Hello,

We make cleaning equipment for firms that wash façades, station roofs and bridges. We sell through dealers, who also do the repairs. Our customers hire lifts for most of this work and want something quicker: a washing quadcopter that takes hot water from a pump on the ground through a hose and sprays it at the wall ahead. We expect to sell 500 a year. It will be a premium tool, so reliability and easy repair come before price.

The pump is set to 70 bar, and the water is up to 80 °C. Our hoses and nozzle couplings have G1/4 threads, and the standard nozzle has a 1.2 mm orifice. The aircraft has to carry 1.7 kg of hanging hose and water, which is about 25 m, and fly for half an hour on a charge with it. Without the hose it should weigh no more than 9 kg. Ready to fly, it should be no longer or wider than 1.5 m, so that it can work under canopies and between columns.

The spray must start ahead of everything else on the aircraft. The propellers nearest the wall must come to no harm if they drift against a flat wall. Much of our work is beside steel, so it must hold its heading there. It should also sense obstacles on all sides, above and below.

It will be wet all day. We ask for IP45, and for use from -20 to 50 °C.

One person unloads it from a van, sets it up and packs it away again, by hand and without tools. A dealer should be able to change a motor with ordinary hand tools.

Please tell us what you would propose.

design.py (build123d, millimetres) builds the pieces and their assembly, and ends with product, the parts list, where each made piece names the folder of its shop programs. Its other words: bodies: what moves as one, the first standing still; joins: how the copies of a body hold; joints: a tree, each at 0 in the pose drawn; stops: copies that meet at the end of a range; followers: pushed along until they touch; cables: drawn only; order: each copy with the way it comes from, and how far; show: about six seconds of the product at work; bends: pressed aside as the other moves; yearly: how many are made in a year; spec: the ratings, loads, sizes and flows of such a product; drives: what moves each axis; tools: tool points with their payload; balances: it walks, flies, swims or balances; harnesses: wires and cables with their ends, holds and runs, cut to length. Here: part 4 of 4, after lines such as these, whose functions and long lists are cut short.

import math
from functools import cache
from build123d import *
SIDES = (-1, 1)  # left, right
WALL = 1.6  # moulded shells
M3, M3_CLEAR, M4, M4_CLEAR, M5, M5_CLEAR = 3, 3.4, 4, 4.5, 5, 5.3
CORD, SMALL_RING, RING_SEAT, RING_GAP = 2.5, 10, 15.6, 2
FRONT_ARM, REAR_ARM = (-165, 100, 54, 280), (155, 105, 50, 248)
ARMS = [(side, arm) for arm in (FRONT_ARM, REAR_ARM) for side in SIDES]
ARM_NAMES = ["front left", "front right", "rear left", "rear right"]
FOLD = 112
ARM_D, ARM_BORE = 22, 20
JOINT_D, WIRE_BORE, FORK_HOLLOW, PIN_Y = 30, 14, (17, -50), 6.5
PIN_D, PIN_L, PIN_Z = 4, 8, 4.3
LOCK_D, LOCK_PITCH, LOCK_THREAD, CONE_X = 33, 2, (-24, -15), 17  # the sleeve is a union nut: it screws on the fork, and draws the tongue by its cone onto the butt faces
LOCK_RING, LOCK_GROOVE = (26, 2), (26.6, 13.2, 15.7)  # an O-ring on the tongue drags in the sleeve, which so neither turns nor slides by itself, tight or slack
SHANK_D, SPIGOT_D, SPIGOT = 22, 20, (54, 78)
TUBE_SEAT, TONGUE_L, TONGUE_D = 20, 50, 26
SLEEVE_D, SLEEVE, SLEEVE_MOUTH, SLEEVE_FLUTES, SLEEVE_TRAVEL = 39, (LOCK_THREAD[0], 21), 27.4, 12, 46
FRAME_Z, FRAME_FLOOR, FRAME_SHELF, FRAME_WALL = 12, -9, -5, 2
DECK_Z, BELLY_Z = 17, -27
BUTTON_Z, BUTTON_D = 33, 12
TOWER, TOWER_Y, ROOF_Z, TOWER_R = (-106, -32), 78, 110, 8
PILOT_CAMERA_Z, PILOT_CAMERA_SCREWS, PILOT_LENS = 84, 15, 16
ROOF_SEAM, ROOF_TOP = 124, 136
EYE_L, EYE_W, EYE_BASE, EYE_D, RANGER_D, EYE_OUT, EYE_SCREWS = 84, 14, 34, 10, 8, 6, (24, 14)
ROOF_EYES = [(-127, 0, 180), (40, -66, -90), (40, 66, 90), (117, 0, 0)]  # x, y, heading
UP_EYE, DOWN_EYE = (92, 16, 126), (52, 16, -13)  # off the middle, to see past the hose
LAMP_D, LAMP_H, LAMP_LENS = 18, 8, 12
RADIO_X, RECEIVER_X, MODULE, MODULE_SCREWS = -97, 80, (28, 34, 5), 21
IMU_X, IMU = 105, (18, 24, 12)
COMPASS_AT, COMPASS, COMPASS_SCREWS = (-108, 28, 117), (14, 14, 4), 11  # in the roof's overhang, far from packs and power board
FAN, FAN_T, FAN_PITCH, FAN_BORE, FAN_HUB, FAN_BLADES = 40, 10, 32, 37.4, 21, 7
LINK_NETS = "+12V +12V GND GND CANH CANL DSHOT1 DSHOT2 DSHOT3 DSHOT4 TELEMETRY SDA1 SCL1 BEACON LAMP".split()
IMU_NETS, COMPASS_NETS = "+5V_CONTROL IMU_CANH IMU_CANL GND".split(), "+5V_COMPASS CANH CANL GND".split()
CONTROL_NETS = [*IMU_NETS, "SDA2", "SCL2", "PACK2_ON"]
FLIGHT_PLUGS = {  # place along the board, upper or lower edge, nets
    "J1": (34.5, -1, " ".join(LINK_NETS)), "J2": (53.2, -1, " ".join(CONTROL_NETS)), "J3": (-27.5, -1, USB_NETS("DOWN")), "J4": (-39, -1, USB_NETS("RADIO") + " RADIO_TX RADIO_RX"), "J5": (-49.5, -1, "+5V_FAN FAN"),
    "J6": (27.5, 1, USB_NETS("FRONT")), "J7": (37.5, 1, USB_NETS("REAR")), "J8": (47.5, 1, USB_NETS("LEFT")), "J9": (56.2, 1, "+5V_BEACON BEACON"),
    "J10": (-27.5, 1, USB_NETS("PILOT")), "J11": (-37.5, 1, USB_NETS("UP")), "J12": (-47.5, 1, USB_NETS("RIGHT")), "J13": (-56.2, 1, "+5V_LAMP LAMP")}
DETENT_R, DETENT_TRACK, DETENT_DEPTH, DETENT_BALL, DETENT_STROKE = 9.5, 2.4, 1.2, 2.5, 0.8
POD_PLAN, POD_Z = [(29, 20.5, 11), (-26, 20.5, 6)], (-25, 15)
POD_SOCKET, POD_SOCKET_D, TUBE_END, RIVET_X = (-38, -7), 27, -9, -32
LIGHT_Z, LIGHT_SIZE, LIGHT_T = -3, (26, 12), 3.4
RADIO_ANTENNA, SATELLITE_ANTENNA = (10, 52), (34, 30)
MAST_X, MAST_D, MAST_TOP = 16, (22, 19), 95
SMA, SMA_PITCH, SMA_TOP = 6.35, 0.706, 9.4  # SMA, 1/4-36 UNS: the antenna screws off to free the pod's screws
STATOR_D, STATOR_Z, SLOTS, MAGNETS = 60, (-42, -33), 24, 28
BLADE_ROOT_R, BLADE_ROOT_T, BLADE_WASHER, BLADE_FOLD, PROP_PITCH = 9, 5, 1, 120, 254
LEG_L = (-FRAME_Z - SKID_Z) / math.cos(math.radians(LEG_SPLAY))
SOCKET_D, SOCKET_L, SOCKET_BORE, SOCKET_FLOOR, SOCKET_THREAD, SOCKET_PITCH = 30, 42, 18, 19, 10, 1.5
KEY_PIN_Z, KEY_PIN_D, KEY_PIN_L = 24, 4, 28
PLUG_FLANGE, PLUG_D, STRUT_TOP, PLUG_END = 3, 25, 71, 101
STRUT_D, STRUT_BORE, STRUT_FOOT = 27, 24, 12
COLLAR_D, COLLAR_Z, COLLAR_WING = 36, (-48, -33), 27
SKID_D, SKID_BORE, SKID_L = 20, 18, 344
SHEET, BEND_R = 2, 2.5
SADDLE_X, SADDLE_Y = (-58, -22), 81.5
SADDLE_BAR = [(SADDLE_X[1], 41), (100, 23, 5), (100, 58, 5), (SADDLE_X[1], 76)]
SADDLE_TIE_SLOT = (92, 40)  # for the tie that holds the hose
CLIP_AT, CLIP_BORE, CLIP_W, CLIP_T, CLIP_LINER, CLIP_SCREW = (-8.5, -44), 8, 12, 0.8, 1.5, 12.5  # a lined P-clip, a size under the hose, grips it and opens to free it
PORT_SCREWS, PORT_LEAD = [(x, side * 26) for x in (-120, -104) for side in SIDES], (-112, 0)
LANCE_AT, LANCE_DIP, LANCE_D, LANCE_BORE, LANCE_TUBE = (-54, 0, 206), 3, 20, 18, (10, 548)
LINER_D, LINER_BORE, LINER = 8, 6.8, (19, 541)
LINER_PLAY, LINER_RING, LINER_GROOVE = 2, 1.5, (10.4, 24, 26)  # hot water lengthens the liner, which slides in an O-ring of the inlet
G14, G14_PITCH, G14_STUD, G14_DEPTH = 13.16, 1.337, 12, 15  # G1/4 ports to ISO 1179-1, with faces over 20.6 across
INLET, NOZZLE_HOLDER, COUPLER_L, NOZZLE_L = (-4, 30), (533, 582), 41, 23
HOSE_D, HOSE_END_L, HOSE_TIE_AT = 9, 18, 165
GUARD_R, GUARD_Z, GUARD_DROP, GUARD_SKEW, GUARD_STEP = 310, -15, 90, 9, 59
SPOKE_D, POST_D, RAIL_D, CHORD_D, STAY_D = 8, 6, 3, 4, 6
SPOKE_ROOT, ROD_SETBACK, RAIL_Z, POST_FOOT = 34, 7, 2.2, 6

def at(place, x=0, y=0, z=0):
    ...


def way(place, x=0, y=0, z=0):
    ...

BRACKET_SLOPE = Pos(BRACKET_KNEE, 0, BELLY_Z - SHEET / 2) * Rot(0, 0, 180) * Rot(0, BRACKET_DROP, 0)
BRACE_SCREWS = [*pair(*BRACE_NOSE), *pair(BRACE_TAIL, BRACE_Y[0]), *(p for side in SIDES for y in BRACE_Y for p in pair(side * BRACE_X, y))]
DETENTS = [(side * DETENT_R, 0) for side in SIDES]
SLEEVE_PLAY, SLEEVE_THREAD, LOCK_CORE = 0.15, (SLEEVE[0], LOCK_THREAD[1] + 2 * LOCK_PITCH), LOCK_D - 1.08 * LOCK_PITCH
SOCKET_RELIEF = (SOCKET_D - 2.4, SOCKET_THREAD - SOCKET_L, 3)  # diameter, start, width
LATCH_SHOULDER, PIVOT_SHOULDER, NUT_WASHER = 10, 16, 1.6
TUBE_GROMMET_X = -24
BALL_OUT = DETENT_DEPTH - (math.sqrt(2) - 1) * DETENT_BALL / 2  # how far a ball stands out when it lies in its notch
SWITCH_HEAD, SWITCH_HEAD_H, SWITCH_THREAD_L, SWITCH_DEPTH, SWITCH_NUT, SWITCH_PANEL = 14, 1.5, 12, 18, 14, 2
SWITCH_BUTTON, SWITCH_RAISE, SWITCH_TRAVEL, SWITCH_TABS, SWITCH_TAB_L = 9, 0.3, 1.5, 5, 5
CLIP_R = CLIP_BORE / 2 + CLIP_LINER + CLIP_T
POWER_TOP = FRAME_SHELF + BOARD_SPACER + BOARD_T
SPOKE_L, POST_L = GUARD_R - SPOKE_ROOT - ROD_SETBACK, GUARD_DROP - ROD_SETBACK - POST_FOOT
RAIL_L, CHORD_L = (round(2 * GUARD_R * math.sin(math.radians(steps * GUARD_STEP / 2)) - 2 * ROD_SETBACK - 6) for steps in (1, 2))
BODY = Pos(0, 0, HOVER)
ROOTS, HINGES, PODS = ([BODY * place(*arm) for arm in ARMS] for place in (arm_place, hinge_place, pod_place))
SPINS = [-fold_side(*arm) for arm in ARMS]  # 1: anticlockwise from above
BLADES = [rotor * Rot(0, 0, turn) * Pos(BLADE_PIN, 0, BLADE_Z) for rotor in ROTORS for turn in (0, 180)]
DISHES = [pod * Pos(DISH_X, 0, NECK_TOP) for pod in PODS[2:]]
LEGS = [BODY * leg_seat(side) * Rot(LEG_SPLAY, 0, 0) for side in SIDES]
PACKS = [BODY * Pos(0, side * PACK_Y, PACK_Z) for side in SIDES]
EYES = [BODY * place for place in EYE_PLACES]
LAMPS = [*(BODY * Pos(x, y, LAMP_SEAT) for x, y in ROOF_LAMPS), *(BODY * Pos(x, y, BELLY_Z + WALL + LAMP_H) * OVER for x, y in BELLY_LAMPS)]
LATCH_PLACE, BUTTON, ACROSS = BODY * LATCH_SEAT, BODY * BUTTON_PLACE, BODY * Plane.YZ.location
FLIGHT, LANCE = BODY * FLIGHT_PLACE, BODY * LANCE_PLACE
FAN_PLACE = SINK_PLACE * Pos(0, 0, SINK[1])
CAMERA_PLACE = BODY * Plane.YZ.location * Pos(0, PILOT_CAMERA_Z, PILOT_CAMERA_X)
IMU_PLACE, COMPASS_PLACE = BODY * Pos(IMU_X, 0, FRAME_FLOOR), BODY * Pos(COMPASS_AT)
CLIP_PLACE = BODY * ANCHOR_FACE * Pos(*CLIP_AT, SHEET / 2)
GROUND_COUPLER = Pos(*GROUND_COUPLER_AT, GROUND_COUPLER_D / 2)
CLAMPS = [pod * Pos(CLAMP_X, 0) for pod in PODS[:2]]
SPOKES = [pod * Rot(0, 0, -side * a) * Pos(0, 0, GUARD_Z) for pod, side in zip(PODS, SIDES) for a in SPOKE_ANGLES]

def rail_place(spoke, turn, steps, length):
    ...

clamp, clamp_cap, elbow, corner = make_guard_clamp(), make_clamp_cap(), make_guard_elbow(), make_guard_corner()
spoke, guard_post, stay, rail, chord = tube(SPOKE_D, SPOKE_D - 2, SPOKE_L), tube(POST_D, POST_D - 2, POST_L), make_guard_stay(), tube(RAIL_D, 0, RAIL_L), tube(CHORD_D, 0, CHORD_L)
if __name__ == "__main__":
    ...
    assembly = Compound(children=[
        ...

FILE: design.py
        *[p * Pos(GUARD_R, 0) * elbow for p in SPOKES],  # Guard elbow
        *[p * Pos(GUARD_R, 0, POST_FOOT - GUARD_DROP) * guard_post for p in SPOKES],  # Guard post
        *[p * Pos(GUARD_R, 0, -GUARD_DROP) * corner for p in SPOKES],  # Guard corner
        *[rail_place(p, side * GUARD_STEP / 2, 1, RAIL_L) * rail for p in SPOKES[1::3] for side in SIDES],  # Guard rail
        *[rail_place(p, 0, 2, CHORD_L) * chord for p in SPOKES[1::3]],  # Guard brace
    ])


GREY, BLACK, BLUE, WHITE = "#55585f plastic", "#26282e plastic", "#3f9be6 plastic", "#e9ebf0 plastic"
BLUE_FILM, TEAL, DARK_METAL, CARBON = "#3f9be6 paint", "#3a93b8 anodised", "#33353b anodised", "#1d1e22 plastic"
SHELL, NYLON, ALUMINIUM, SHEET_ALUMINIUM, STAINLESS = "ASA", "PA6-GF30", "aluminium 6061-T6", "aluminium 5052-H32", "stainless steel 316"
HINGE_ALUMINIUM, SEAL_FOAM = "aluminium 7075-T6", "foam"  # the foam is closed-cell EPDM, self-adhesive on one side
MADE = [
    (ALUMINIUM, "aluminium", ["Frame", "Frame brace", "Roof post", "Bearing spacer"]),
    (HINGE_ALUMINIUM, DARK_METAL, ["Left fork", "Right fork", "Tongue"]),
    (ALUMINIUM, DARK_METAL, ["Motor base", "Motor bell", "Propeller hub", "Hub plate", "Leg socket", "Leg plug", "Lance band", "Guard stay"]),
    ("aluminium 6063-T6", DARK_METAL, ["Heat sink"]),
    (SHEET_ALUMINIUM, TEAL, ["Left saddle", "Right saddle", "Hose anchor"]),
    (SHEET_ALUMINIUM, DARK_METAL, ["Camera bracket"]),
    (SHELL, GREY, ["Belly shell", "Deck shell", "Nose cap", "Roof tray", "Roof lid"]),
    (SHELL, BLUE, ["Tower shell"]),
    (SHELL, "#3a3d47 plastic", ["Mast cap", "Neck cap", "Antenna dish", "Antenna dome"]),
    ("PC-ABS V0", BLACK, ["Pack front"]),
    ("PC-ABS V0", BLUE, ["Pack rear"]),
    (NYLON, BLACK, ["Pack latch", "Lock sleeve", "CW blade", "CCW blade", "Leg collar", "Skid tee", "Guard elbow", "Guard corner"]),
    (NYLON, "#3a3d47 plastic", ["Motor pod"]),
    ("rubber EPDM", "black rubber", ["Skid foot"]),
    ("silicone", "#c9a3b4 plastic", ["Thermal pad"]),
    ("stainless steel 420", "stainless steel", ["Motor shaft"]),
    (STAINLESS, "stainless steel", ["Lance liner", "Lance inlet", "Nozzle holder"]),
    (SEAL_FOAM, "black rubber", [f"{name} gasket" for name in ("Bow", "Stern", "Flank", "Leg", "Fork", "Tower", "Nose", "Plug", "Front roof", "Rear roof", "Camera", "Pod", "Lamp")]),
    (ALUMINIUM, "#e9ebf0 paint", ["Holder plate"]),
    (NYLON, WHITE, ["Left holder", "Right holder"]),
    ("PA12", BLACK, ["Left guard hub", "Right guard hub", "Guard clamp", "Clamp cap", "Air duct"]),
    ("FR4", "green plastic", ["Power board", "Flight board", "Speed controller"]),
]
FASTENERS = {
    "ISO7380 M3x8": ["Shell screw", "Nose screw", "Board screw", "Sink screw"], "ISO4762 M3x10": ["Hub screw", "Ear screw"],
    "ISO4762 M3x25": ["Fan screw", "Anchor screw"], "ISO4762 M3x35": ["Skid screw"], "ISO4762 M3x40": ["Post screw", "Strut screw"], "ISO4762 M3x50": ["Pod screw"],
    "ISO4762 M4x10": ["Leg screw"], "ISO4762 M2x6": ["Controller screw"], "ISO7380 M4x8": ["Shaft screw"], "ISO10642 M3x6": ["Fork screw"], "ISO10642 M3x8": ["Brace screw"],
    "TAPPING 2.9x9.5": ["Roof screw", "Flight board screw", "Port screw", "Pinch screw", "Clamp screw"], "TAPPING 2.2x19": ["Sensor screw"], "TAPPING 2.2x6.5": ["Camera screw", "Duct screw", "Compass screw"],
    "ISO7380 M3x6": ["Holder screw"], "ISO7380 M5x12": ["Clip screw"], "ISO10511 M3": ["Tee nut"], "ISO10511 M4": ["Pivot nut"], "ISO7040 M5": ["Clip nut"],
}
THREAD_LOCKED = [f"{name} screw" for name in "Hub Shaft Pod Leg Fork Board Ear Controller Sink Fan Shell Nose Post Anchor Brace Holder".split()]
SEALING = [f"{name} screw" for name in "Pod Shell Nose Post Roof Anchor".split()]  # they pass a shell; the ring that is let into each head isn't drawn


def bought(name, material, finish, grams, **more):
    return {"bought": name, "material": material, "finish": finish, "grams": grams, **more}


def carbon(d, bore, length, finish=CARBON):
    stock = f"tube {d} x {bore}" if bore else f"rod {d}"
    return bought(f"carbon fibre {stock}, {length:.0f} long", "carbon fibre epoxy", finish, round(math.pi / 4 * (d * d - bore * bore) * length * 0.00155, 1))


def thread(male, d, pitch, start, end):
    return {"male": male, "d": d, "pitch": pitch, "from": list(start), "to": list(end)}


MOTOR = "frameless brushless outrunner motor 6009, 24 slots 28 poles, 130 KV, 52.8 V 18 A, with three terminal pins"
BEARING = "stainless deep groove ball bearing 698-2RS, 8 x 19 x 6"
FAN_NAME = "axial fan 40 x 40 x 10, 5 V, 11 m3/h"
SHOULDER_THREAD = [thread(True, M4, 0.7, (0, 0, -2), (0, 0, -8))]
PLUNGER = "ball plunger M4 x 9, slot, stainless, 4 to 9 N, with nylon patch"
SWITCH = "panel push button 12 mm, momentary, flush, 2 A"
JACK = "SMA bulkhead jack with nut and U.FL lead"
HOSE_CLIP, HOSE_FITTING = f"rubber-lined P-clip {CLIP_BORE} x {CLIP_W}, M5, DIN 3016, stainless", "crimped hose fitting with swivelling G1/4 male stud and EPDM seals, DN5, 280 bar"
THUMB_SCREW, SADDLE_KNOB = (bought(f"knurled thumb screw M3 x {length}, with collar, head 12 x 7.5, with nylon patch", "stainless steel", "blackened steel", grams, threads=[thread(True, M3, 0.5, (0, 0, 0), (0, 0, -length))])
                            for length, grams in ((8, 3.5), (10, 3.6)))
pieces = {
    **{name: {"folder": name.lower().replace(" ", "_"), "material": material, "finish": finish} for material, finish, names in MADE for name in names},
    **{name: {"bought": f"{standard} stainless" + " with nylon patch" * (name in THREAD_LOCKED) + ", self-sealing" * (name in SEALING), "material": "stainless steel", "finish": "blackened steel"}
       for standard, names in FASTENERS.items() for name in names},
    "Roof insert": {"bought": "INSERT M3x4"}, "Latch insert": {"bought": "INSERT M4x8"},
    "Hinge pin": bought(f"half-length grooved pin {PIN_D} x {PIN_L}, ISO 8745, stainless", "stainless steel", "stainless steel", 0.8),
    "Key pin": bought(f"slotted spring pin {KEY_PIN_D} x {KEY_PIN_L}, ISO 8752, stainless", "stainless spring steel", "stainless steel", 1.7),
    **{name: {"bought": f"ORING {bore}x{cord}", "material": "rubber EPDM"} for name, bore, cord in (("Lens O-ring", PILOT_LENS, CORD), ("Lock O-ring", *LOCK_RING), ("Liner O-ring", LINER_D, LINER_RING))},
    **{name: {"bought": f"ORING {SMALL_RING}x{CORD}", "material": "rubber EPDM"} for name in ("Port O-ring", "Antenna O-ring")},
    "Vent membrane": bought("self-adhesive water-repellent vent fabric 92 x 40 x 0.3, IP55", "polyester", BLACK, 0.6),
    "Potting": bought("silicone potting compound", "silicone", "black rubber", 0.4),
    "Power switch": bought(SWITCH, "stainless steel 304", "stainless steel", 5, threads=[thread(True, BUTTON_D, 0.75, (0, 0, 0), (0, 0, -SWITCH_THREAD_L))]),  # the seal under its head isn't drawn
    "Power button": bought(SWITCH, "stainless steel 304", "stainless steel", 0.8),
    "Switch nut": bought(SWITCH, "nickel brass", "nickel", 1.1, threads=[thread(False, BUTTON_D, 0.75, (0, 0, -SWITCH_PANEL), (0, 0, -SWITCH_PANEL - 3))]),
    "Detent plunger": bought(PLUNGER, "stainless steel", "stainless steel", 0.67, threads=[thread(True, M4, 0.7, (0, 0, -9), (0, 0, 0))]),
    "Detent ball": bought(PLUNGER, "hardened stainless steel", "stainless steel", 0.06),
    "Antenna jack": bought(JACK, "gilt brass", "brass", 2.6, threads=[thread(True, SMA, SMA_PITCH, (0, 0, -WALL), (0, 0, SMA_TOP))]),
    "Jack nut": bought(JACK, "gilt brass", "brass", 0.3, threads=[thread(False, SMA, SMA_PITCH, (0, 0, 0), (0, 0, 1.6))]),
    "Hinge spring": bought("disc spring DIN 2093 A8, 8 x 4.2 x 0.4, free height 0.6, 210 N", "stainless spring steel", "steel", 0.11, flexible=True),
    "Shaft snap ring": bought("round wire snap ring DIN 7993 A8, on a shaft 8, wire 0.8", "stainless spring steel", "steel", 0.09, flexible=True),
    "Bearing outer ring": bought(BEARING, "stainless steel", "steel", 4.9), "Bearing inner ring": bought(BEARING, "stainless steel", "steel", 2.3),
    "Latch washer": bought("shim ring DIN 988, 5 x 10 x 0.5, stainless", "stainless steel", "steel", 0.23),
    "Friction washer": bought("wave spring washer 11 x 5.3 x 0.2, free height 1.5, 20 N", "stainless spring steel", "steel", 0.12),  # drawn flat at its fitted height
    "Pivot screw": bought(f"shoulder screw 5 x {PIVOT_SHOULDER}, M4, hardened stainless", "stainless steel 420", "blackened steel", 5, threads=SHOULDER_THREAD),
    "Latch screw": bought(f"shoulder screw 5 x {LATCH_SHOULDER}, M4, hardened stainless, with nylon patch", "stainless steel 420", "blackened steel", 4, threads=SHOULDER_THREAD),
    "Nut washer": bought("heavy washer DIN 7349, 4.3 x 12 x 1.6, stainless", "stainless steel", "blackened steel", 1.2),
    "Plate thumb screw": THUMB_SCREW, "Guard thumb screw": THUMB_SCREW, "Saddle screw": SADDLE_KNOB,
    "Front arm tube": carbon(ARM_D, ARM_BORE, FRONT_ARM[3] + TUBE_END - TUBE_SEAT, BLUE_FILM),
    "Rear arm tube": carbon(ARM_D, ARM_BORE, REAR_ARM[3] + TUBE_END - TUBE_SEAT, BLUE_FILM),
    "Strut": carbon(STRUT_D, STRUT_BORE, LEG_L - STRUT_TOP - STRUT_FOOT, BLUE_FILM), "Skid": carbon(SKID_D, SKID_BORE, SKID_L, BLUE_FILM),
    "Lance tube": carbon(LANCE_D, LANCE_BORE, LANCE_TUBE[1] - LANCE_TUBE[0], "#58a6d0 paint"),
    "Guard spoke": carbon(SPOKE_D, SPOKE_D - 2, SPOKE_L), "Guard post": carbon(POST_D, POST_D - 2, POST_L),
    "Guard rail": carbon(RAIL_D, 0, RAIL_L), "Guard brace": carbon(CHORD_D, 0, CHORD_L),
    "Stator": bought(MOTOR, "electrical steel", "steel", 62), "Winding": bought(MOTOR, "copper", "copper", 36), "Magnet ring": bought(MOTOR, "steel with NdFeB magnets", DARK_METAL, 48),
    "Preload washer": bought("wave spring washer for bearing 626, 18.6 x 15.3 x 0.25, 25 N", "stainless spring steel", "steel", 0.17, flexible=True),
    "Shaft washer": bought("washer NF E 25-514, 4.3 x 10 x 0.8, stainless", "stainless steel", "steel", 0.4),
    "Pivot washer": bought("ptfe washer M5, 5.3 x 10 x 1", "PTFE", WHITE, 0.12),
    "Controller washer": bought("nylon spacer washer M2, 2.2 x 5 x 1", "PA6", WHITE, 0.02),
    "Board spacer": bought("nylon spacer sleeve M3, 6 x 2", "PA6", WHITE, 0.05),
    "Sink spacer": bought("nylon spacer sleeve M3, 6 x 3", "PA6", WHITE, 0.07),
    "Hinge bush": bought("flanged plain bush 4 x 5.5 x 4, flange 9.5, plastic", "PA6-GF30", GREY, 0.15),
    "Pod rivet": bought("blind rivet 3 x 8, dome, aluminium, grip 3.5 to 5", "aluminium", "aluminium", 0.25, set=True),
    "Root rivet": bought("blind rivet 3.2 x 6, countersunk, aluminium, grip 2 to 3.5", "aluminium", "aluminium", 0.2, set=True),
    "Arm grommet": bought(f"slit rubber sleeve grommet for a {WIRE_BORE} mm bore, cable 6", "rubber EPDM", "black rubber", 1.3),
    "Tube grommet": bought(f"slit rubber sleeve grommet for a {ARM_BORE} mm bore, cable 6", "rubber EPDM", "black rubber", 2.2),
    "Hose clip": bought(HOSE_CLIP, "stainless steel", "blackened steel", 4.8), "Clip liner": bought(HOSE_CLIP, "rubber EPDM", "black rubber", 1),
    "Damper": bought("gimbal damper 12 x 18 for a 5 mm hole", "silicone", "black rubber", 1.8),
    "Battery cells": bought("lithium polymer battery 12S, 45.6 V 5.935 Ah 274 Wh, with protection board, on/off input, 60 A fuse, thermistor and blade plug", "lithium cells", "aluminium", 1220),
    "Pack socket": bought("right-angle blade battery socket for boards, with mounting ears, 60 V 60 A", "PA6-GF30", BLACK, 13),
    "Radio": bought("radio link module 2.4 and 5.8 GHz, 5 V 3.5 W, USB and UART", "aluminium", "aluminium", 16),
    "Satellite receiver": bought("dual-antenna RTK GNSS receiver module, 5 V 1 W, CAN", "aluminium", "aluminium", 14),
    "Radio antenna": bought("dipole antenna 2.4 and 5.8 GHz with U.FL lead", "ABS", BLACK, 4),
    "Satellite antenna": bought("helical GNSS antenna 34 x 30 with SMA plug", "FR4", "#b9803a plastic", 11, threads=[thread(False, SMA, SMA_PITCH, (0, 0, RING_GAP), (0, 0, SMA_TOP + 0.5))]),
    "Vision processor": bought("vision processor with memory and regulators in its package, BGA-256 17 x 17, 5 V 5 W", "epoxy", BLACK, 1.5),
    "Processor thermal pad": bought("thermal pad 17 x 17 x 1.25, 6 W/mK", "silicone", "#c9a3b4 plastic", 0.8),
    "Fan frame": bought(FAN_NAME, "pbt, glass-filled", BLACK, 9.9), "Fan impeller": bought(FAN_NAME, "pbt, glass-filled", GREY, 6.8),
    "IMU": bought("inertial module with two IMUs and barometers on inner dampers, 5 V 0.5 W, CAN", "aluminium", DARK_METAL, 16),
    "Compass": bought("compass module, 5 V 0.2 W, CAN", "ABS", BLACK, 2),
    "Pilot camera": bought("sealed pilot camera module, 145 degrees, 5 V 1 W, USB", "ABS", BLACK, 12),
    "Stereo camera": bought("sealed stereo camera module with infrared ranger, 5 V 1 W, USB", "ABS", "#101114 plastic", 16),
    "Beacon": bought("sealed LED beacon module 18 mm, 5 V 1 W", "PC", "clear", 3), "Work lamp": bought("sealed white LED lamp module 18 mm, 5 V 1 W", "PC", "clear", 3),
    "Arm light": bought("potted LED lamp module 26 x 12, 12 V 0.5 W", "PC", "#eafff0 plastic", 2),
    "Payload port": bought("gimbal connector unit with lead, 12 V 1 A, CAN", "PA6-GF30", BLACK, 45),
    "Tether loop": bought("loop of braided cord 3.5 mm, 3 kN", "polyester cord", "black rubber", 1.2),
    "Holder tie": bought("cable tie 7.6 x 300, nylon, 540 N", "PA6", BLACK, 4, flexible=True),
    "Nozzle coupler": bought("quick coupler 1/4 inch with G1/4 male and EPDM seal, 280 bar", "stainless steel", BLACK, 48, threads=[thread(True, G14, G14_PITCH, (0, 0, 0), (0, 0, -G14_STUD))]),
    "Nozzle": bought("flat fan nozzle 25 degrees, orifice 1.2, 1/4 inch plug, 280 bar", "stainless steel", "stainless steel", 18),
    "Ground coupler": bought("quick coupler 1/4 inch with crimped hose tail and EPDM seal, DN5, 280 bar", "stainless steel", "blackened steel", 60),
    "Hose end": bought(HOSE_FITTING, "stainless steel", "blackened steel", 13),
    "Hose swivel": bought(HOSE_FITTING, "stainless steel", "blackened steel", 18, threads=[thread(True, G14, G14_PITCH, (0, 0, 0), (0, 0, G14_STUD))]),
}
for name, cut in {**dict.fromkeys(("Left fork", "Right fork"), (True, LOCK_D, LOCK_PITCH, *((x, 0, 0) for x in LOCK_THREAD))), "Lock sleeve": (False, LOCK_D, LOCK_PITCH, *((x, 0, 0) for x in SLEEVE_THREAD)),
                  "Leg socket": (True, SOCKET_D, SOCKET_PITCH, (0, 0, -SOCKET_L), (0, 0, SOCKET_RELIEF[1])), "Leg collar": (False, SOCKET_D, SOCKET_PITCH, (0, 0, -SOCKET_L), (0, 0, COLLAR_Z[1]))}.items():
    pieces[name]["threads"] = [thread(*cut)]


def some(name, count=1, group=0):
    """The names of the copies in one of several like groups."""
    return [f"{name}-{group * count + k + 1}" for k in range(count)]


def each(group, counts):
    return [copy for name, count in counts.items() for copy in some(name, count, group)]


UP, DOWN, AFT, AHEAD = (0, 0, 1), (0, 0, -1), (1, 0, 0), (-1, 0, 0)


def put(copies, side=None, travel=0, frame=BODY):
    copies = [copies] if isinstance(copies, str) else copies
    return {"put": copies, "from": way(frame, *side), "travel": travel} if side else {"put": copies}


def aside(name, steps, *approach):
    return [{"group": name, "steps": steps}, put("@" + name, *approach)]


def hinge(name, on, moves, place, **more):
    return {"name": name, "type": "hinge", "on": on, "moves": moves, "at": at(place), "axis": way(place, z=1), **more}


bodies, joints, stops, drives = {"body": []}, [], [], []
HULL_GASKETS = ["Bow gasket-1", "Stern gasket-1", *some("Flank gasket", 2), *some("Leg gasket", 2)]
ROOF_GASKETS, EYE_GASKETS = each(0, {"Front roof gasket": 2, "Rear roof gasket": 2}), some("Camera gasket", 6)
joins = [
    *([copy, "Belly shell-1", "glue"] for copy in HULL_GASKETS), *([copy, "Roof tray-1", "glue"] for copy in (*ROOF_GASKETS, "Tower gasket-2")), ["Tower gasket-1", "Deck shell-1", "glue"],
    *([copy, "Tower shell-1", "glue"] for copy in some("Plug gasket", 2)), *([copy, "Nose cap-1", "glue"] for copy in ("Nose gasket-1", "Vent membrane-1")), ["Vent membrane-2", "Belly shell-1", "glue"],
    *([copy, camera, "glue"] for copy, camera in zip(EYE_GASKETS, some("Stereo camera", 6))),
    *([copy, "Roof lid-1", "press"] for copy in some("Roof insert", 6)), ["Latch insert-1", "Deck shell-1", "press"],  # all inserts are knurled and melted in
    *([copy, "Power board-1", "solder"] for copy in some("Pack socket", 2)), ["Vision processor-1", "Flight board-1", "solder"],
    ["Processor thermal pad-1", "Vision processor-1", "glue"],  # all thermal pads cling by their own tack and are squeezed
    ["Lamp gasket-1", "Beacon-1", "glue"], ["Lamp gasket-2", "Work lamp-1", "glue"],
    *([f"{lamp_name}-{k + 1}", shell, "glue"] for lamp_name in ("Beacon", "Work lamp") for k, shell in enumerate(("Roof tray-1", "Belly shell-1"))),
    *([copy, "Camera bracket-1", "snap"] for copy in some("Damper", 2)), ["Tether loop-1", "Hose anchor-1", "tie"],
    ["Holder tie-1", "Left holder-1", "tie"], ["Left holder-1", "Lance tube-1", "clamp"], ["Right holder-1", "Lance tube-1", "clamp"],
    *([copy, "Lance tube-1", "glue"] for copy in (*some("Lance band", 2), "Lance inlet-1", "Nozzle holder-1")), ["Lance liner-1", "Nozzle holder-1", "weld"],
    ["Nozzle-1", "Nozzle coupler-1", "press"],  # the coupler's balls lock it, and its sleeve lets it go
]
fit_forks, fit_sockets, fit_arms, fit_legs, fit_packs, fit_clamps, fit_propellers, fit_guards = ([] for _ in range(8))
UNLOCKED = 360 * SLEEVE_TRAVEL / LOCK_PITCH
STOWED = {f"{name} {joint}": angle for name, spin in zip(ARM_NAMES, SPINS) for joint, angle in (("blade 1", -90), ("blade 2", 90), ("rotor", 45 - 45 * spin))}  # blades laid along the arms

for k, arm_name in enumerate(ARM_NAMES):
    n, front, h, p, spin = k + 1, k < 2, HINGES[k], PODS[k], SPINS[k]
    fork_copy, tube_copy = f"{('Left', 'Right')[k % 2]} fork-{k // 2 + 1}", f"{'Front' if front else 'Rear'} arm tube-{k % 2 + 1}"
    guard_hub_copy, blades = f"{('Left', 'Right')[k % 2]} guard hub-1", some("CCW blade" if spin > 0 else "CW blade", 2, k // 2)
    bushes, pins, outers, inners, washers = some("Hinge bush", 2, k), some("Hinge pin", 2, k), some("Bearing outer ring", 2, k), some("Bearing inner ring", 2, k), some("Pivot washer", 4, k)
    arm, lock, rotor = (f"{arm_name} {what}" for what in ("arm", "lock", "rotor"))
    bodies[arm] = [tube_copy, *each(k, {"Tongue": 1, "Hinge bush": 2, "Motor pod": 1, "Pod rivet": 1, "Arm light": 1, "Pod screw": 4, "Motor base": 1, "Stator": 1, "Winding": 1, "Bearing outer ring": 2,
                                       "Preload washer": 1, "Root rivet": 1, "Lock O-ring": 1, "Potting": 1, "Tube grommet": 1, "Pod gasket": 2, "Thermal pad": 1, "Speed controller": 1, "Controller washer": 2, "Controller screw": 2})]
    bodies[lock] = [f"Lock sleeve-{n}"]
    bodies[rotor] = each(k, {"Motor bell": 1, "Magnet ring": 1, "Motor shaft": 1, "Bearing inner ring": 2, "Bearing spacer": 1, "Shaft snap ring": 1, "Shaft washer": 1, "Shaft screw": 1, "Propeller hub": 1, "Hub screw": 2,
                             "Pivot washer": 4, "Hub plate": 1, "Friction washer": 2, "Pivot screw": 2, "Nut washer": 2, "Pivot nut": 2})
    joints += [hinge(f"{arm_name} fold", "body", arm, h * Pos(0, PIN_Y), range=[0, FOLD], after={**STOWED, lock: UNLOCKED}, holds_by=[f"Lock sleeve-{n}", fork_copy]),
               # The sleeve leaves the fork's thread after four and a half turns, and then slides along the tube, with which it folds
               {"name": lock, "type": "screw", "on": arm, "moves": lock, "at": at(h), "axis": way(h, 1), "pitch": LOCK_PITCH, "range": [0, UNLOCKED], "comes_out": True},
               hinge(rotor, arm, rotor, p * Pos(0, 0, STATOR_Z[0]))]
    stops += [*({"joint": f"{arm_name} fold", "at": end, "between": [f"Tongue-{n}", fork_copy]} for end in (0, FOLD)), {"joint": lock, "at": 0, "between": [f"Lock sleeve-{n}", f"Tongue-{n}"]}]
    drives.append({"joint": rotor, "by": [f"Stator-{n}", f"Magnet ring-{n}"], "rated": 0.85, "peak": 1.3, "speed": 4800 * 6})
    for j, blade_copy in enumerate(blades):
        blade_name = f"{arm_name} blade {j + 1}"
        bodies[blade_name] = [blade_copy]
        joints.append(hinge(blade_name, rotor, blade_name, BLADES[2 * k + j], range=[-BLADE_FOLD, BLADE_FOLD], holds_by=[washers[2 * j + 1], blade_copy]))
    joins += [[f"Root rivet-{n}", f"Tongue-{n}", "stake"], [f"Arm grommet-{n}", fork_copy, "press"], *([copy, fork_copy, "press"] for copy in pins), *([copy, f"Tongue-{n}", "press"] for copy in bushes),
              [tube_copy, f"Tongue-{n}", "glue"], [tube_copy, f"Motor pod-{n}", "glue"], [f"Pod rivet-{n}", f"Motor pod-{n}", "stake"], [f"Arm light-{n}", f"Motor pod-{n}", "glue"],
              [f"Stator-{n}", f"Motor base-{n}", "glue"], [outers[1], f"Motor base-{n}", "press"], [f"Potting-{n}", f"Motor base-{n}", "glue"], [f"Tube grommet-{n}", tube_copy, "press"],
              *([copy, f"Motor pod-{n}", "glue"] for copy in some("Pod gasket", 2, k)), [f"Fork gasket-{n}", fork_copy, "glue"],
              [f"Motor shaft-{n}", f"Motor bell-{n}", "press"], [f"Magnet ring-{n}", f"Motor bell-{n}", "glue"], [f"Thermal pad-{n}", f"Motor base-{n}", "glue"],
              [f"Winding-{n}", f"Speed controller-{n}", "solder"]]
    fit_forks += [*aside(f"fork {n}", [put(fork_copy), put(f"Fork gasket-{n}", AHEAD, 60, h)], AFT, 30, h),
                  put(some("Fork screw", 2, k), (0, spin, 0), 10, ROOTS[k])]
    fit_arms += [
        *aside(f"tongue {n}", [put(f"Tongue-{n}"), put(bushes[0], UP, 15, h), put(bushes[1], DOWN, 15, h), put(f"Lock O-ring-{n}", AFT, 45, h)], AFT, 20, h),
        *(put(copy, (0, 1, 0), 20, h) for copy in some("Hinge spring", 2, k)), put(pins[0], UP, 15, h), put(pins[1], DOWN, 15, h),
        put(f"Lock sleeve-{n}", AFT, 80, h), put(tube_copy, AFT, 40, h), put(f"Root rivet-{n}", (0, -1, 0), 15, h), put(f"Motor pod-{n}", AFT, 40, p), put(f"Pod rivet-{n}", UP, 15, p),
        put(f"Arm light-{n}", AFT, 10, p), *(put(copy, side, 5, p) for copy, side in zip(some("Pod gasket", 2, k), (DOWN, UP))),
        *aside(f"motor {n}", [
            put(f"Motor base-{n}"), put([outers[1], inners[1]], DOWN, 10, p), put([f"Bearing spacer-{n}", f"Preload washer-{n}"], UP, 20, p), put([outers[0], inners[0]], UP, 15, p),
            put([f"Stator-{n}", f"Winding-{n}"], DOWN, 20, p), {"put": [f"Potting-{n}"], "in_place": "poured"},
            *aside(f"bell {n}", [put(f"Motor bell-{n}"), put(f"Motor shaft-{n}", UP, 15, p), put(f"Shaft snap ring-{n}", DOWN, 10, p), put(f"Magnet ring-{n}", UP, 25, p)], DOWN, 25, p),
            put(f"Shaft washer-{n}", UP, 10, p), put(f"Shaft screw-{n}", UP, 15, p),
            put([f"Thermal pad-{n}", *some("Controller washer", 2, k)], UP, 10, p), put(f"Speed controller-{n}", UP, 10, p), put(some("Controller screw", 2, k), UP, 12, p)], DOWN, 20, p),
        # The harness is threaded through the open bores; the slit grommets are then laid round it and pushed home
        put(f"Arm grommet-{n}", AHEAD, 8, h), {"put": [f"Tube grommet-{n}"], "path": [way(p, 22), way(p, z=30)]}]
    if front:
        spokes, elbows, posts, feet = (some(f"Guard {what}", 3, k) for what in ("spoke", "elbow", "post", "corner"))
        stays, rails = some("Guard stay", 2, k), some("Guard rail", 2, k)
        bodies[arm] += [guard_hub_copy, *spokes, *elbows, *posts, *feet, *stays, *rails,
                        *each(k, {"Mast cap": 1, "Radio antenna": 1, "Guard clamp": 1, "Clamp cap": 1, "Clamp screw": 2, "Guard thumb screw": 2, "Guard brace": 1})]
        ends = feet[::2][::-spin]
        joins += [[f"Radio antenna-{n}", f"Mast cap-{n}", "glue"], *([f"{half}-{n}", tube_copy, "clamp"] for half in ("Guard clamp", "Clamp cap")),
                  *([copy, guard_hub_copy, "glue"] for copy in spokes + stays),
                  *([a, b, "glue"] for a, b in zip(spokes + elbows + posts + 2 * rails + 2 * [f"Guard brace-{n}"], elbows + posts + feet + ends + 2 * feet[1:2] + ends))]
        fit_arms += [*aside(f"mast {n}", [put(f"Mast cap-{n}"), put(f"Radio antenna-{n}", DOWN, 85, p)], UP, 20, p), put(some("Pod screw", 4, k), UP, 55, p)]
        fit_clamps += [put(f"Guard clamp-{n}", DOWN, 70, p), put(f"Clamp cap-{n}", UP, 20, p), put(some("Clamp screw", 2, k), UP, 15, p)]
        fit_guards += [
            *aside(f"guard {n}", [put(guard_hub_copy), put(stays, AHEAD, 25, p), *(put(copy, AFT, 25, SPOKES[3 * k + j % 3]) for j, copy in enumerate(spokes + elbows)),
                                  put(posts, DOWN, 20, p), put(feet, DOWN, 20, p), put([*rails, f"Guard brace-{n}"], DOWN, 10, p)], AFT, 120, p),
            *(put(copy, (0, side, 0), 12, p) for copy, side in zip(some("Guard thumb screw", 2, k), SIDES))]
    else:
        m = k - 1
        bodies[arm] += each(k - 2, {"Neck cap": 1, "Antenna dish": 1, "Antenna jack": 1, "Jack nut": 1, "Antenna O-ring": 1, "Satellite antenna": 1, "Antenna dome": 1})
        joins += [[f"Satellite antenna-{m}", f"Antenna dish-{m}", "glue"], [f"Antenna dome-{m}", f"Antenna dish-{m}", "glue"]]
        fit_arms += [*aside(f"neck {m}", [put(f"Neck cap-{m}"), put(f"Antenna jack-{m}", DOWN, 30, p), put(f"Jack nut-{m}", UP, 12, p)], UP, 20, p),
                     put(some("Pod screw", 4, k), UP, 55, p), put(f"Antenna O-ring-{m}", UP, 12, p),
                     *aside(f"antenna {m}", [put(f"Antenna dish-{m}"), put(f"Satellite antenna-{m}", UP, 15, p), put(f"Antenna dome-{m}", UP, 40, p)], UP, 15, p)]
    stack = [washers[::2], blades, washers[1::2], f"Hub plate-{n}", *(some(name, 2, k) for name in ("Friction washer", "Nut washer", "Pivot nut"))]
    fit_propellers += [*aside(f"propeller {n}", [put(f"Propeller hub-{n}"), put(some("Pivot screw", 2, k), UP, 30, p), *(put(layer, DOWN, 30, p) for layer in stack)], DOWN, 20, p),
                       put(some("Hub screw", 2, k), DOWN, 30, p)]

for k, side_name in enumerate(("left", "right")):
    n, leg, pack = k + 1, LEGS[k], f"{side_name} pack"
    bodies[pack] = each(k, {"Pack front": 1, "Pack rear": 1, "Battery cells": 1})
    joints.append({"name": pack, "type": "slide", "on": "body", "moves": pack, "at": at(PACKS[k]), "axis": list(AFT), "range": [0, 190], "comes_out": True, "after": {"latch": 90},
                   "holds_by": ["Pack latch-1", f"Pack rear-{n}"]})
    stops.append({"joint": pack, "at": 0, "between": [f"Pack front-{n}", "Tower shell-1"]})
    joins += [[f"Pack front-{n}", f"Pack rear-{n}", "weld"], [f"Battery cells-{n}", f"Pack front-{n}", "glue"], [f"Key pin-{n}", f"Leg socket-{n}", "press"], [f"Leg plug-{n}", f"Strut-{n}", "glue"],
              [f"Strut-{n}", f"Skid tee-{n}", "glue"], [f"Skid-{n}", f"Skid tee-{n}", "glue"], *([copy, f"Skid-{n}", "press"] for copy in some("Skid foot", 2, k))]
    fit_packs += aside(pack, [put(f"Pack front-{n}"), put(f"Battery cells-{n}", AFT, 105), put(f"Pack rear-{n}", AFT, 90)], AFT, 195)
    fit_sockets += [*aside(f"socket {n}", [put(f"Leg socket-{n}"), put(f"Key pin-{n}", AFT, 32, leg)], DOWN, 40, leg), put(some("Leg screw", 4, k), UP, 35)]
    fit_legs += aside(f"leg {n}", [
        put(f"Leg plug-{n}"), put(f"Leg collar-{n}", DOWN, 75, leg), put(f"Strut-{n}", DOWN, 35, leg), put(f"Skid tee-{n}", DOWN, 35, leg), put(f"Skid-{n}", AFT, 200, leg),
        put([f"Strut screw-{n}", f"Skid screw-{n}"], (0, 1, 0), 45, leg), put(some("Tee nut", 2, k), (0, -1, 0), 10, leg),
        *(put(copy, (side, 0, 0), 30, leg) for copy, side in zip(some("Skid foot", 2, k), SIDES))], DOWN, 30, leg)

bodies |= {"latch": ["Pack latch-1", *some("Detent plunger", 2)], **{f"detent {n}": [f"Detent ball-{n}"] for n in (1, 2)}, "button": ["Power button-1"]}
joints += [hinge("latch", "body", "latch", LATCH_PLACE, holds_by=["Detent ball-1", "Deck shell-1"]),
           *({"name": f"detent {n}", "type": "slide", "on": "latch", "moves": f"detent {n}", "at": at(LATCH_PLACE, *place), "axis": list(AFT), "range": [BALL_OUT - DETENT_STROKE, BALL_OUT]}
             for n, place in enumerate(DETENTS, 1)),
           {"name": "button", "type": "slide", "on": "body", "moves": "button", "at": at(BUTTON), "axis": way(BUTTON, z=-1), "range": [0, SWITCH_TRAVEL]}]
followers = [{"joint": f"detent {n}", "between": [f"Detent ball-{n}", "Deck shell-1"], "toward": -1} for n in (1, 2)]
bends = [[f"Plug gasket-{n}", f"Pack front-{n}"] for n in (1, 2)] + [[f"Lock O-ring-{n}", f"Lock sleeve-{n}"] for n in (1, 2, 3, 4)]
fit_eyes = [aside(f"camera {k + 1}", [put(f"Stereo camera-{k + 1}"), put(copy, AFT, 10, EYES[k])], UP, 35) for k, copy in enumerate(EYE_GASKETS)]

order = [
    put("Frame-1"), *fit_forks,
    *aside("belly", [put("Belly shell-1"), put([*HULL_GASKETS, "Vent membrane-2"], UP, 35), *fit_eyes[5], put(["Beacon-2", "Work lamp-2"], UP, 35), put(some("Sensor screw", 2, 5), UP, 30),
                     *aside("bracket", [put("Camera bracket-1"), put(some("Damper", 2), DOWN, 10, BRACKET_SLOPE)], DOWN, 10),
                     put("Port O-ring-1", DOWN, 45), put("Payload port-1", DOWN, 45), put(some("Port screw", 4), DOWN, 15)], DOWN, 30),
    put(some("Shell screw", 2), DOWN, 25), *fit_sockets,
    put(some("Board spacer", 6), UP, 20), *aside("power", [put("Power board-1"), put(some("Pack socket", 2), UP, 10)], UP, 25), put(["Radio-1", "Satellite receiver-1", "IMU-1"], UP, 25), put([*some("Board screw", 8), *some("Ear screw", 4)], UP, 60),
    *fit_arms, put("Frame brace-1", UP, 50), put(some("Brace screw", len(BRACE_SCREWS)), UP, 15),
    *aside("deck", [put("Deck shell-1"), put("Latch insert-1", AFT, 12), put(["Power switch-1", "Power button-1"], AFT, 30), {"put": ["Switch nut-1"], "path": [[-25, 0, 0], [0, 0, -50]]}, put("Tower gasket-1", UP, 100)], UP, 60),
    put(some("Shell screw", 2, 1), UP, 15),
    *aside("tower", [put("Tower shell-1"), put(some("Plug gasket", 2), AFT, 10),
                     *aside("flight", [put("Flight board-1"), put(["Vision processor-1", *some("Sink spacer", 2)], AHEAD, 10), put("Processor thermal pad-1", AHEAD, 10), put("Heat sink-1", AHEAD, 10),
                                       put(some("Sink screw", 2), AFT, 12), put(["Fan frame-1", "Fan impeller-1"], AHEAD, 10), put(some("Fan screw", 4), AHEAD, 30)], AHEAD, 70),
                     put(some("Flight board screw", 4), AHEAD, 75)], UP, 40),
    put(some("Roof post", 2), UP, 100), put(some("Post screw", 2), DOWN, 60),

    *aside("roof", [put("Roof tray-1"), put("Tower gasket-2", DOWN, 10), put(ROOF_GASKETS, UP, 10), *(step for steps in fit_eyes[:5] for step in steps),
                    put(["Beacon-1", "Work lamp-1", "Compass-1"], UP, 20), put(each(0, {"Lamp gasket": 2, "Sensor screw": 10, "Compass screw": 2}), UP, 25)], UP, 15),
    put([*some("Shell screw", 2, 2), *some("Roof screw", 2)], UP, 30),
    *aside("lid", [put("Roof lid-1"), put(some("Roof insert", 6), UP, 10)], UP, 25), put(some("Roof screw", 8)[2:], UP, 30),
    *aside("nose", [put("Nose cap-1"), put(["Nose gasket-1", "Vent membrane-1", "Lens O-ring-1"], AFT, 35), put("Pilot camera-1", AFT, 30), put(some("Camera screw", 2), AFT, 30),
                    put("Air duct-1", AFT, 30), put(some("Duct screw", 2), AFT, 60)], AHEAD, 75),
    put(some("Nose screw", 4), AHEAD, 45),
    *fit_legs, *fit_packs,
    *aside("latch", [put("Pack latch-1"), *(put(each(k, {"Detent plunger": 1, "Detent ball": 1}), AFT, 12) for k in (0, 1))], AFT, 15), put("Latch washer-1", AFT, 10), put("Latch screw-1", AFT, 25),
    *aside("anchor", [put("Hose anchor-1"), {"put": ["Tether loop-1"], "in_place": "tied"}], DOWN, 15),
    *aside("holder", [put("Holder plate-1"), put("Left holder-1", UP, 10), put("Right holder-1", (0, 1, 0), 10), put(some("Holder screw", 4), UP, 15)], UP, 15), put(some("Plate thumb screw", 2), UP, 12),
    put("Left saddle-1", (0, -1, 0), 40), put("Right saddle-1", (0, 1, 0), 40), put(some("Saddle screw", 4), UP, 15), put(some("Anchor screw", 4), DOWN, 30),
    *aside("lance", [put("Lance tube-1"), put("Lance band-2", DOWN, 230, LANCE), put("Lance band-1", DOWN, 145, LANCE)], UP, 110, LANCE),
    put(some("Pinch screw", 4), (0, 1, 0), 30),  # the holder's screws are tightened after these, from above
    *aside("inlet", [put("Lance inlet-1"), put("Liner O-ring-1", UP, 10, LANCE)], DOWN, 40, LANCE), *aside("liner", [put("Lance liner-1"), put("Nozzle holder-1", UP, 12, LANCE)], UP, 540, LANCE),
    put("Nozzle coupler-1", UP, 15, LANCE), put("Nozzle-1", UP, 20, LANCE), put(["Hose end-1", "Hose swivel-1"], DOWN, 15, LANCE), {"put": ["Holder tie-1"], "in_place": "tied"},
    put(["Hose clip-1", "Clip liner-1"], UP, 20, CLIP_PLACE), put("Clip screw-1", UP, 20, CLIP_PLACE), put("Clip nut-1", DOWN, 12, CLIP_PLACE),
    *fit_clamps, *fit_propellers, *fit_guards, put("Ground coupler-1", UP, 20),
]

# Rails
#   VBAT  45.6 V (52.8 V full), 21 A in hover, 65 A at full thrust: both packs, through the sockets X1 and X2 of the power board. Each pack has its own fuse, and an electronic switch that blocks both ways.
#         The power button wakes the left pack alone (WAKE1, J14). The flight controller then reads each gauge on an SMBus of its own, and wakes the right pack (Q1, WAKE2) only if the two
#         are within 0.5 V; else it won't arm. No diodes part the packs, as the motors brake into them.
#   ARM1 to ARM4  5 A in hover, 16 A for seconds: VBAT behind the slow 15 A fuses F2 to F5, one for each arm, by XT30 plugs and AWG16 silicone wire
#   +5V_CONTROL  1 A: converter U3 of the power board, behind a fuse of its own (F6), with the +5V rails standing by behind diodes; for the flight controller (+3V3) and the IMU alone
#   +12V  5 A: converter U1 of the power board, behind fuse F1; for the flight board, behind the 2.5 A fuse F7
#   +12V_PORT  1 A: converter U4 of the power board, behind fuse F11; for the payload port alone, so that a short there stops nothing else
#   +5V   2 A: converter U2 of the power board; for the satellite receiver and the lower lamps, each behind a resettable fuse
#   +5V   5 A: converter U5 of the flight board; for the vision processor, and for cameras, radio, compass, fan and the upper lamps, each behind a resettable fuse
#   +12V and +3V3, 0.15 A, on each speed controller; for its gate drivers, processor and arm light
# Motors and sensors
#   Each motor: the bridge of the speed controller in its pod, by three soldered terminal pins; power, DShot command and telemetry come by the arm's harness. It has no brake or encoder.
#   Stereo cameras, pilot camera and the radio's video: USB ports of the vision processor, a cable each. The pilot's commands go from the radio straight to a UART of the flight controller.
#   IMU: a CAN bus of its own, by the control link. Compass, satellite receiver and payload port: the flight controller's second CAN bus.
#   Beacons, work lamps and fan: Q1 to Q3 of the flight board. The motors are stopped by radio; the water is shut off on the ground.

# Cords that brace the tops of each guard's posts, to each other and to the clamp on the arm
CORD_TOPS = [[[f"{ARM_NAMES[k]} arm", at(spoke_place, GUARD_R, 0, SPOKE_D / 2 + 2)] for spoke_place in SPOKES[3 * k:3 * k + 3]] for k in (0, 1)]
cables = [{"d": 1, "finish": "grey plastic", "through": list(ends)} for (a, b, c), clamp_place in zip(CORD_TOPS, CLAMPS)
          for ends in ((a, b), (b, c), (a, c), *((top, [top[0], at(clamp_place, z=ARM_D / 2 + 3)]) for top in (a, c)))]


KEYED = "by the length of its lead and a numbered sleeve"


def plug(board, ref, **more):
    return {"board": board, "ref": ref, "keyed": KEYED, **more}


def socket(copy, kind, place, point, out, row=None, **more):
    return {"on": copy, "by": kind, "at": at(place, *point), "out": way(place, *out), **({"row": way(place, *row), "keyed": KEYED} if row else {}), **more}


def taped(copy, point, along=AFT):
    return {"by": "tape", "on": copy, "at": at(BODY, *point), "along": list(along)}


def led(place, *items):
    """A run whose points are given in a place's frame."""
    return [at(place, *item) if isinstance(item, tuple) else item for item in items]


def wires(nets, first, second, size, amps):
    colour = lambda net: next((name for word, name in {"GND": "black", "+5V": "red", "+12V": "orange", "CANH": "yellow", "CANL": "green"}.items() if word in net), "white")
    return [[net, f"{first}.{pin}", f"{second}.{pin}", f"{size} silicone {colour(net)}", amps if net[0] in "+G" or len(nets) == 2 else 0.02] for pin, net in enumerate(nets, 1)]


def lead(name, after, board_end, unit_end, nets, amps, run, hold=None, place=BODY):
    """A harness from a board to one unit: screened cable for USB, else twisted wires."""
    harness = {"name": name, "after": after, "ends": {"board": board_end, "unit": unit_end}, "holds": {"hold": hold} if hold else {}, "runs": [led(place, "board", *run, "unit")]}
    if "USB" in nets[1]:
        cores = [[net, str(pin), str(pin), colour, amps if pin in (1, 4) else 0.02] for pin, (net, colour) in enumerate(zip(nets, ("red", "white", "green", "black", "blue", "yellow")), 1)]
        return {**harness, "cables": [{"kind": f"{len(nets)}x0.08 screened USB cable", "d": USB_CABLE_D + 0.2 * (len(nets) - 4), "from": "board", "to": "unit", "cores": cores}]}
    return {**harness, "runs": [{"via": harness["runs"][0], "cover": "twisted"}], "wires": wires(nets, "board", "unit", "AWG28", amps)}


def flight_lead(name, step, ref, unit_end, amps, run, hold=None, **more):
    return lead(name, step, plug("Flight board-1", ref, **more), unit_end, FLIGHT_PLUGS[ref][2].split(), amps, run, hold)


USB_CABLE_D, LEFT, RIGHT = 2.4, (0, -1, 0), (0, 1, 0)
ON_TRAY, POWER = ROOF_Z + WALL + USB_CABLE_D / 2, "Power board-1"
# Free lengths in a front and a rear arm: power, signal and aerial up to the grommet; the trunk; power, signal and aerial in the pod
ARM_RUNS = {True: (51, 60, 42, 352, 43, 59, 75), False: (75, 85, 50, 322, 43, 59, 55)}
harnesses = []
for k, (arm_name, (side, _), h, p) in enumerate(zip(ARM_NAMES, ARMS, HINGES, PODS)):
    n, front, controller_copy = k + 1, k < 2, f"Speed controller-{k + 1}"
    length = ARM_RUNS[front]
    if front:
        module_end = socket("Radio-1", "U.FL", BODY, (RADIO_X + 4, side * 8, FRAME_FLOOR + MODULE[2]), UP, exit=[-0.9, side * 0.4, 0])
        aerial_end, aerial_way = socket(f"Radio antenna-{n}", "lead", p, (MAST_X, 0, MAST_TOP - WALL - RADIO_ANTENNA[1]), DOWN), [(-6, 4, 6), (10, 8, 12), (MAST_X, 2, 24)]
    else:
        module_end = socket("Satellite receiver-1", "U.FL", BODY, (RECEIVER_X - 4, side * 8, FRAME_FLOOR + MODULE[2]), UP, exit=[0.6, side * 0.8, 0])
        aerial_end, aerial_way = socket(f"Antenna jack-{k - 1}", "lead", DISHES[k - 2], (0, 0, -7), DOWN), [(-6, 4, 3), (6, 7, 8)]
    harnesses += [
        {"name": f"{arm_name} arm", "after": f"@motor {n}",
         "ends": {"power": plug(POWER, f"J{n}", fitted_in_place=True), "signal": plug(POWER, f"J{n + 4}", fitted_in_place=True), "module": module_end,
                  "bridge": plug(controller_copy, "J1"), "command": plug(controller_copy, "J2"), "aerial": aerial_end},
         "holds": {"grommet": {"by": f"Arm grommet-{n}", "at": at(h, 1.5 - SPIGOT[1]), "along": way(h, 1), "after": f"Arm grommet-{n}"},
                   "breakout": {"by": f"Tube grommet-{n}", "at": at(p, TUBE_GROMMET_X), "along": way(p, 1), "after": f"Tube grommet-{n}"}},
         "runs": [["power", length[0], "grommet"], ["signal", length[1], "grommet"], ["module", length[2], "grommet"],
                  {"via": led(h, "grommet", length[3], (-30, 0, 0), (0, 2, 0), (40, 0, 0), "breakout"), "cover": "braid"},
                  led(p, "breakout", length[4], (0, 0, 4), "bridge"), led(p, "breakout", length[5], (-4, -4, 0), (10, -8, 0), "command"), led(p, "breakout", length[6], *aerial_way, "aerial")],
         "wires": [["GND", "power.1", "bridge.1", "AWG16 silicone black", 12], [f"ARM{n}>VIN", "power.2", "bridge.2", "AWG16 silicone red", 12],
                   *wires([f"DSHOT{n}>DSHOT", "GND", "TELEMETRY"], "signal", "command", "AWG28", 0.02)],
         "cables": [{"kind": "coax", "d": 1.13, "from": "module", "to": "aerial"}]},
        lead(f"{arm_name} light", f"@motor {n}", plug(controller_copy, "J3"), socket(f"Arm light-{n}", "lead", p, (POD_PLAN[0][0] - LIGHT_T, -2, 4), AHEAD, RIGHT), ["+12V", "LIGHT"], 0.05,
             [33, (19, -10, 2)], place=p)]

harnesses += [
    lead("link", "Roof post-1", plug(POWER, "J9"), plug("Flight board-1", "J1"), LINK_NETS, 0.9, [70, (-52, -29, 26), (-64, -33, 46)]),
    lead("control link", "Roof post-1", plug(POWER, "J15"), plug("Flight board-1", "J2"), CONTROL_NETS, 0.3, [75, (-62, -36, 26), (-70, -48, 46)]),
    lead("power switch", "Board screw-1", plug(POWER, "J14"), {"on": "Power switch-1", "by": "solder", "at": at(BUTTON, z=-SWITCH_DEPTH - SWITCH_TAB_L), "out": way(BUTTON, z=-1), "row": way(BUTTON, 1), "pitch": SWITCH_TABS},
         ["WAKE1", "GND"], 0.02, [150, (8, 0, 34), (40, 0, 62), (76, 0, 38)]),
    lead("payload port", "Board screw-1", plug(POWER, "J10"), socket("Payload port-1", "lead", BODY, (*PORT_LEAD, BELLY_Z - SHEET), UP, RIGHT), ["+12V_PORT", "CANH", "CANL", "GND"], 0.9,
         [36, "hold", 45, (-116, 0, -5), (-117, 0, -15)], taped("Radio-1", (RADIO_X - 4, 0, FRAME_FLOOR + MODULE[2] + 1.3), AHEAD)),
    lead("satellite receiver", "Board screw-1", plug(POWER, "J11"), socket("Satellite receiver-1", "JST GH 4", BODY, (RECEIVER_X - 11, 0, FRAME_FLOOR + MODULE[2]), UP, RIGHT),
         ["+5V_GNSS", "CANH", "CANL", "GND"], 0.2, [48, (56, 0, 7)]),
    *(lead(f"lower {name.lower()}", "Board screw-1", plug(POWER, ref), socket(f"{name}-2", "lead", place, (0, 0, 0), DOWN, RIGHT), [f"+5V_{net}", net], 0.2, [55, (62, place.position.Y, 0)])
      for name, ref, net, place in (("Beacon", "J12", "BEACON", LAMPS[2]), ("Work lamp", "J13", "LAMP", LAMPS[3]))),
    lead("IMU", "Board screw-1", plug(POWER, "J16"), socket("IMU-1", "JST GH 4", IMU_PLACE, (-IMU[0] / 2, 0, IMU[2] - 4), AHEAD, RIGHT), IMU_NETS, 0.1,
         [88, (30, -6, 9), (66, -8, 6)]),
    lead("compass", "Roof screw-1", plug("Flight board-1", "J14"), socket("Compass-1", "JST GH 4", COMPASS_PLACE, (COMPASS[0] / 2, 0, COMPASS[2] / 2), AFT, RIGHT), COMPASS_NETS, 0.04,
         [90, (-70, 62, 84), (-80, 52, 104), (-81, 38, 119)]),
    flight_lead("downward camera", "Board screw-1", "J3", socket("Stereo camera-6", "JST GH 4", EYES[5], (-EYE_W / 2, 6, 0), AHEAD, UP), 0.2,
                [105, (-68, 27, 42), (-62, 28, 18), (-42, 29, 3), "hold", 85, (10, 29, 6), (36, 24, 10)], taped(POWER, (-18, 29, POWER_TOP + USB_CABLE_D / 2)), after="Roof post-1"),
    flight_lead("radio", "Board screw-1", "J4", socket("Radio-1", "JST GH 6", BODY, (RADIO_X + 11, 5.5, FRAME_FLOOR + MODULE[2]), UP, RIGHT), 0.7,
                [90, (-74, 34, 46), (-82, 10, 20)], after="Roof post-1"),
    flight_lead("fan", "Flight board screw-1", "J5", socket("Fan frame-1", "lead", FAN_PLACE, (-FAN / 2, -10, 2), AHEAD, RIGHT), 0.2, [39, (-66, 40, 60)]),
    flight_lead("pilot camera", "Roof screw-1", "J10", socket("Pilot camera-1", "JST GH 4", CAMERA_PLACE, (0, 0, 12), UP, AFT), 0.2, [105, (-76, 38, 96), (-86, 44, 82), (-90, 24, 82)]),
    flight_lead("front camera", "Roof screw-1", "J6", socket("Stereo camera-1", "JST GH 4", EYES[0], (-EYE_W / 2, 6, 0), AHEAD, RIGHT), 0.2, [80, (-72, -24, 108), (-92, -12, 122)]),
    flight_lead("rear camera", "Roof screw-1", "J7", socket("Stereo camera-4", "JST GH 4", EYES[3], (-EYE_W / 2, -32, -3), AHEAD, RIGHT), 0.2,
                [120, (-69, -35, 111), (-54, -26, 125), (-24, -11, 118), "hold", 105, (40, -10, 115), (78, -31, 119)], taped("Roof tray-1", (8, -8, ON_TRAY))),
    flight_lead("upward camera", "Roof screw-1", "J11", socket("Stereo camera-5", "JST GH 4", BODY, (UP_EYE[0] - EYE_W / 2, 6, UP_EYE[2] - 3), AHEAD, RIGHT), 0.2,
                [120, (-69, 35, 111), (-54, 26, 125), (-24, 11, 118), "hold", 76], taped("Roof tray-1", (8, 8, ON_TRAY))),
    *(flight_lead(f"{name} camera", "Roof screw-1", ref, socket(f"Stereo camera-{n}", "JST GH 4", BODY, (8, side * (ROOF_EYES[2][1] - EYE_W / 2), ROOF_SEAM - 3), (0, -side, 0), AFT), 0.2,
                  [90, (-69, side * 47, 111), (-54, side * 44, 125), "hold", 34], taped("Roof tray-1", (-16, side * 41, ON_TRAY))) for name, ref, n, side in (("left", "J8", 2, -1), ("right", "J12", 3, 1))),
    *(flight_lead(f"upper {name.lower()}", "Roof screw-1", ref, socket(f"{name}-1", "lead", place, (-LAMP_D / 2, 0, 2), AHEAD, RIGHT), 0.2,
                  [50, (-63, side * 55, 106), (-54, side * 53, 115), "hold", 70, (-18, side * 46, 122)], taped("Roof tray-1", (-40, side * 52, ON_TRAY)))
      for name, ref, side, place in (("Beacon", "J9", -1, LAMPS[0]), ("Work lamp", "J13", 1, LAMPS[1]))),
    {"name": "water hose",
     "ends": {"lance": socket("Hose end-1", "fitting", LANCE, (0, 0, INLET[0] - HOSE_END_L), DOWN), "ground": socket("Ground coupler-1", "fitting", GROUND_COUPLER, (0, 0, 0), AHEAD)},
     "holds": {"bar": {"tie": "Left saddle-1", "at": at(BODY, SADDLE_BAR[1][0] - 3, -SADDLE_Y - (SHEET + HOSE_D) / 2, SADDLE_TIE_SLOT[1]), "along": list(DOWN)},
               "clip": {"by": "Clip liner-1", "at": at(CLIP_PLACE, z=CLIP_R), "along": way(CLIP_PLACE, y=-1)},
               "tie": {"tie": "Strut-1", "at": at(LEGS[0], (STRUT_D + HOSE_D) / 2, 0, -HOSE_TIE_AT), "along": way(LEGS[0], *DOWN)}},  # a guide: the hose runs on to the clip without slack; both ties are releasable, and open by hand
     "runs": [led(BODY, "lance", 302, (22, -4, 208), (84, -60, 176), (110, -86, 110), "bar", 220, (78, -82, -26), (40, -54, -44), (6, -20, -48), "clip",
                  175, (-36, -36, -112), (-26, -96, -128), "tie", 895, (-33, -200, -282), (5, -200, -385), (240, -200, -830), "ground")],
     "cables": [{"kind": "black braided thermoplastic hose, DN5, 280 bar", "d": HOSE_D, "from": "lance", "to": "ground"}]},
]

FLIGHT_STAGES = [(2, 2, 2, 2), (4, 4, 5, 5), (7, 6, 7, 8), (10, 9, 10, 11)]

product = {
    "name": "Hose-fed washing quadcopter drone",
    "yearly": 500,
    "pieces": pieces, "bodies": bodies, "joins": joins, "joints": joints, "stops": stops, "followers": followers, "bends": bends, "drives": drives, "order": order, "cables": cables, "harnesses": harnesses,
    "balances": True,
    "tools": [{"on": "Hose anchor-1", "at": at(CLIP_PLACE, z=-SHEET / 2), "payload_kg": 1.7}],  # the hanging hose and its water
    "show": [
        {"light": True, "seconds": 0.5},
        *({"move": {f"{name} rotor": 360 * spin * turns for name, spin, turns in zip(ARM_NAMES, SPINS, stage)}, "light": True, "seconds": 1.5, "steady": True} for stage in FLIGHT_STAGES),
    ],
    "spec": {
        "grams": 7300,
        "volts": 45.6, "watts": 950, "run_hours": 0.5, "ip": 45, "use": "outdoor, wet", "celsius": [-20, 50], "rpm": 3000,
        "mates": [["Lance inlet-1", "G1/4"], ["Nozzle holder-1", "G1/4"]],
        "flows": [{"of": "water", "bar": 70, "in": at(LANCE, z=INLET[0] - HOSE_END_L + 1), "out": at(LANCE, z=NOZZLE_HOLDER[1] + COUPLER_L + NOZZLE_L - 3), "bore": 1.2}],
        "loads": [{"in": "Lance liner-1", "bar": 70}, {"on": "Nozzle-1", "newtons": 16, "way": way(LANCE, z=-1)}, {"on": "Hose anchor-1", "newtons": 35, "way": list(DOWN)},
                  *({"on": f"Motor base-{k + 1}", "newtons": 42, "way": way(place, z=1)} for k, place in enumerate(PODS))],
    },
}
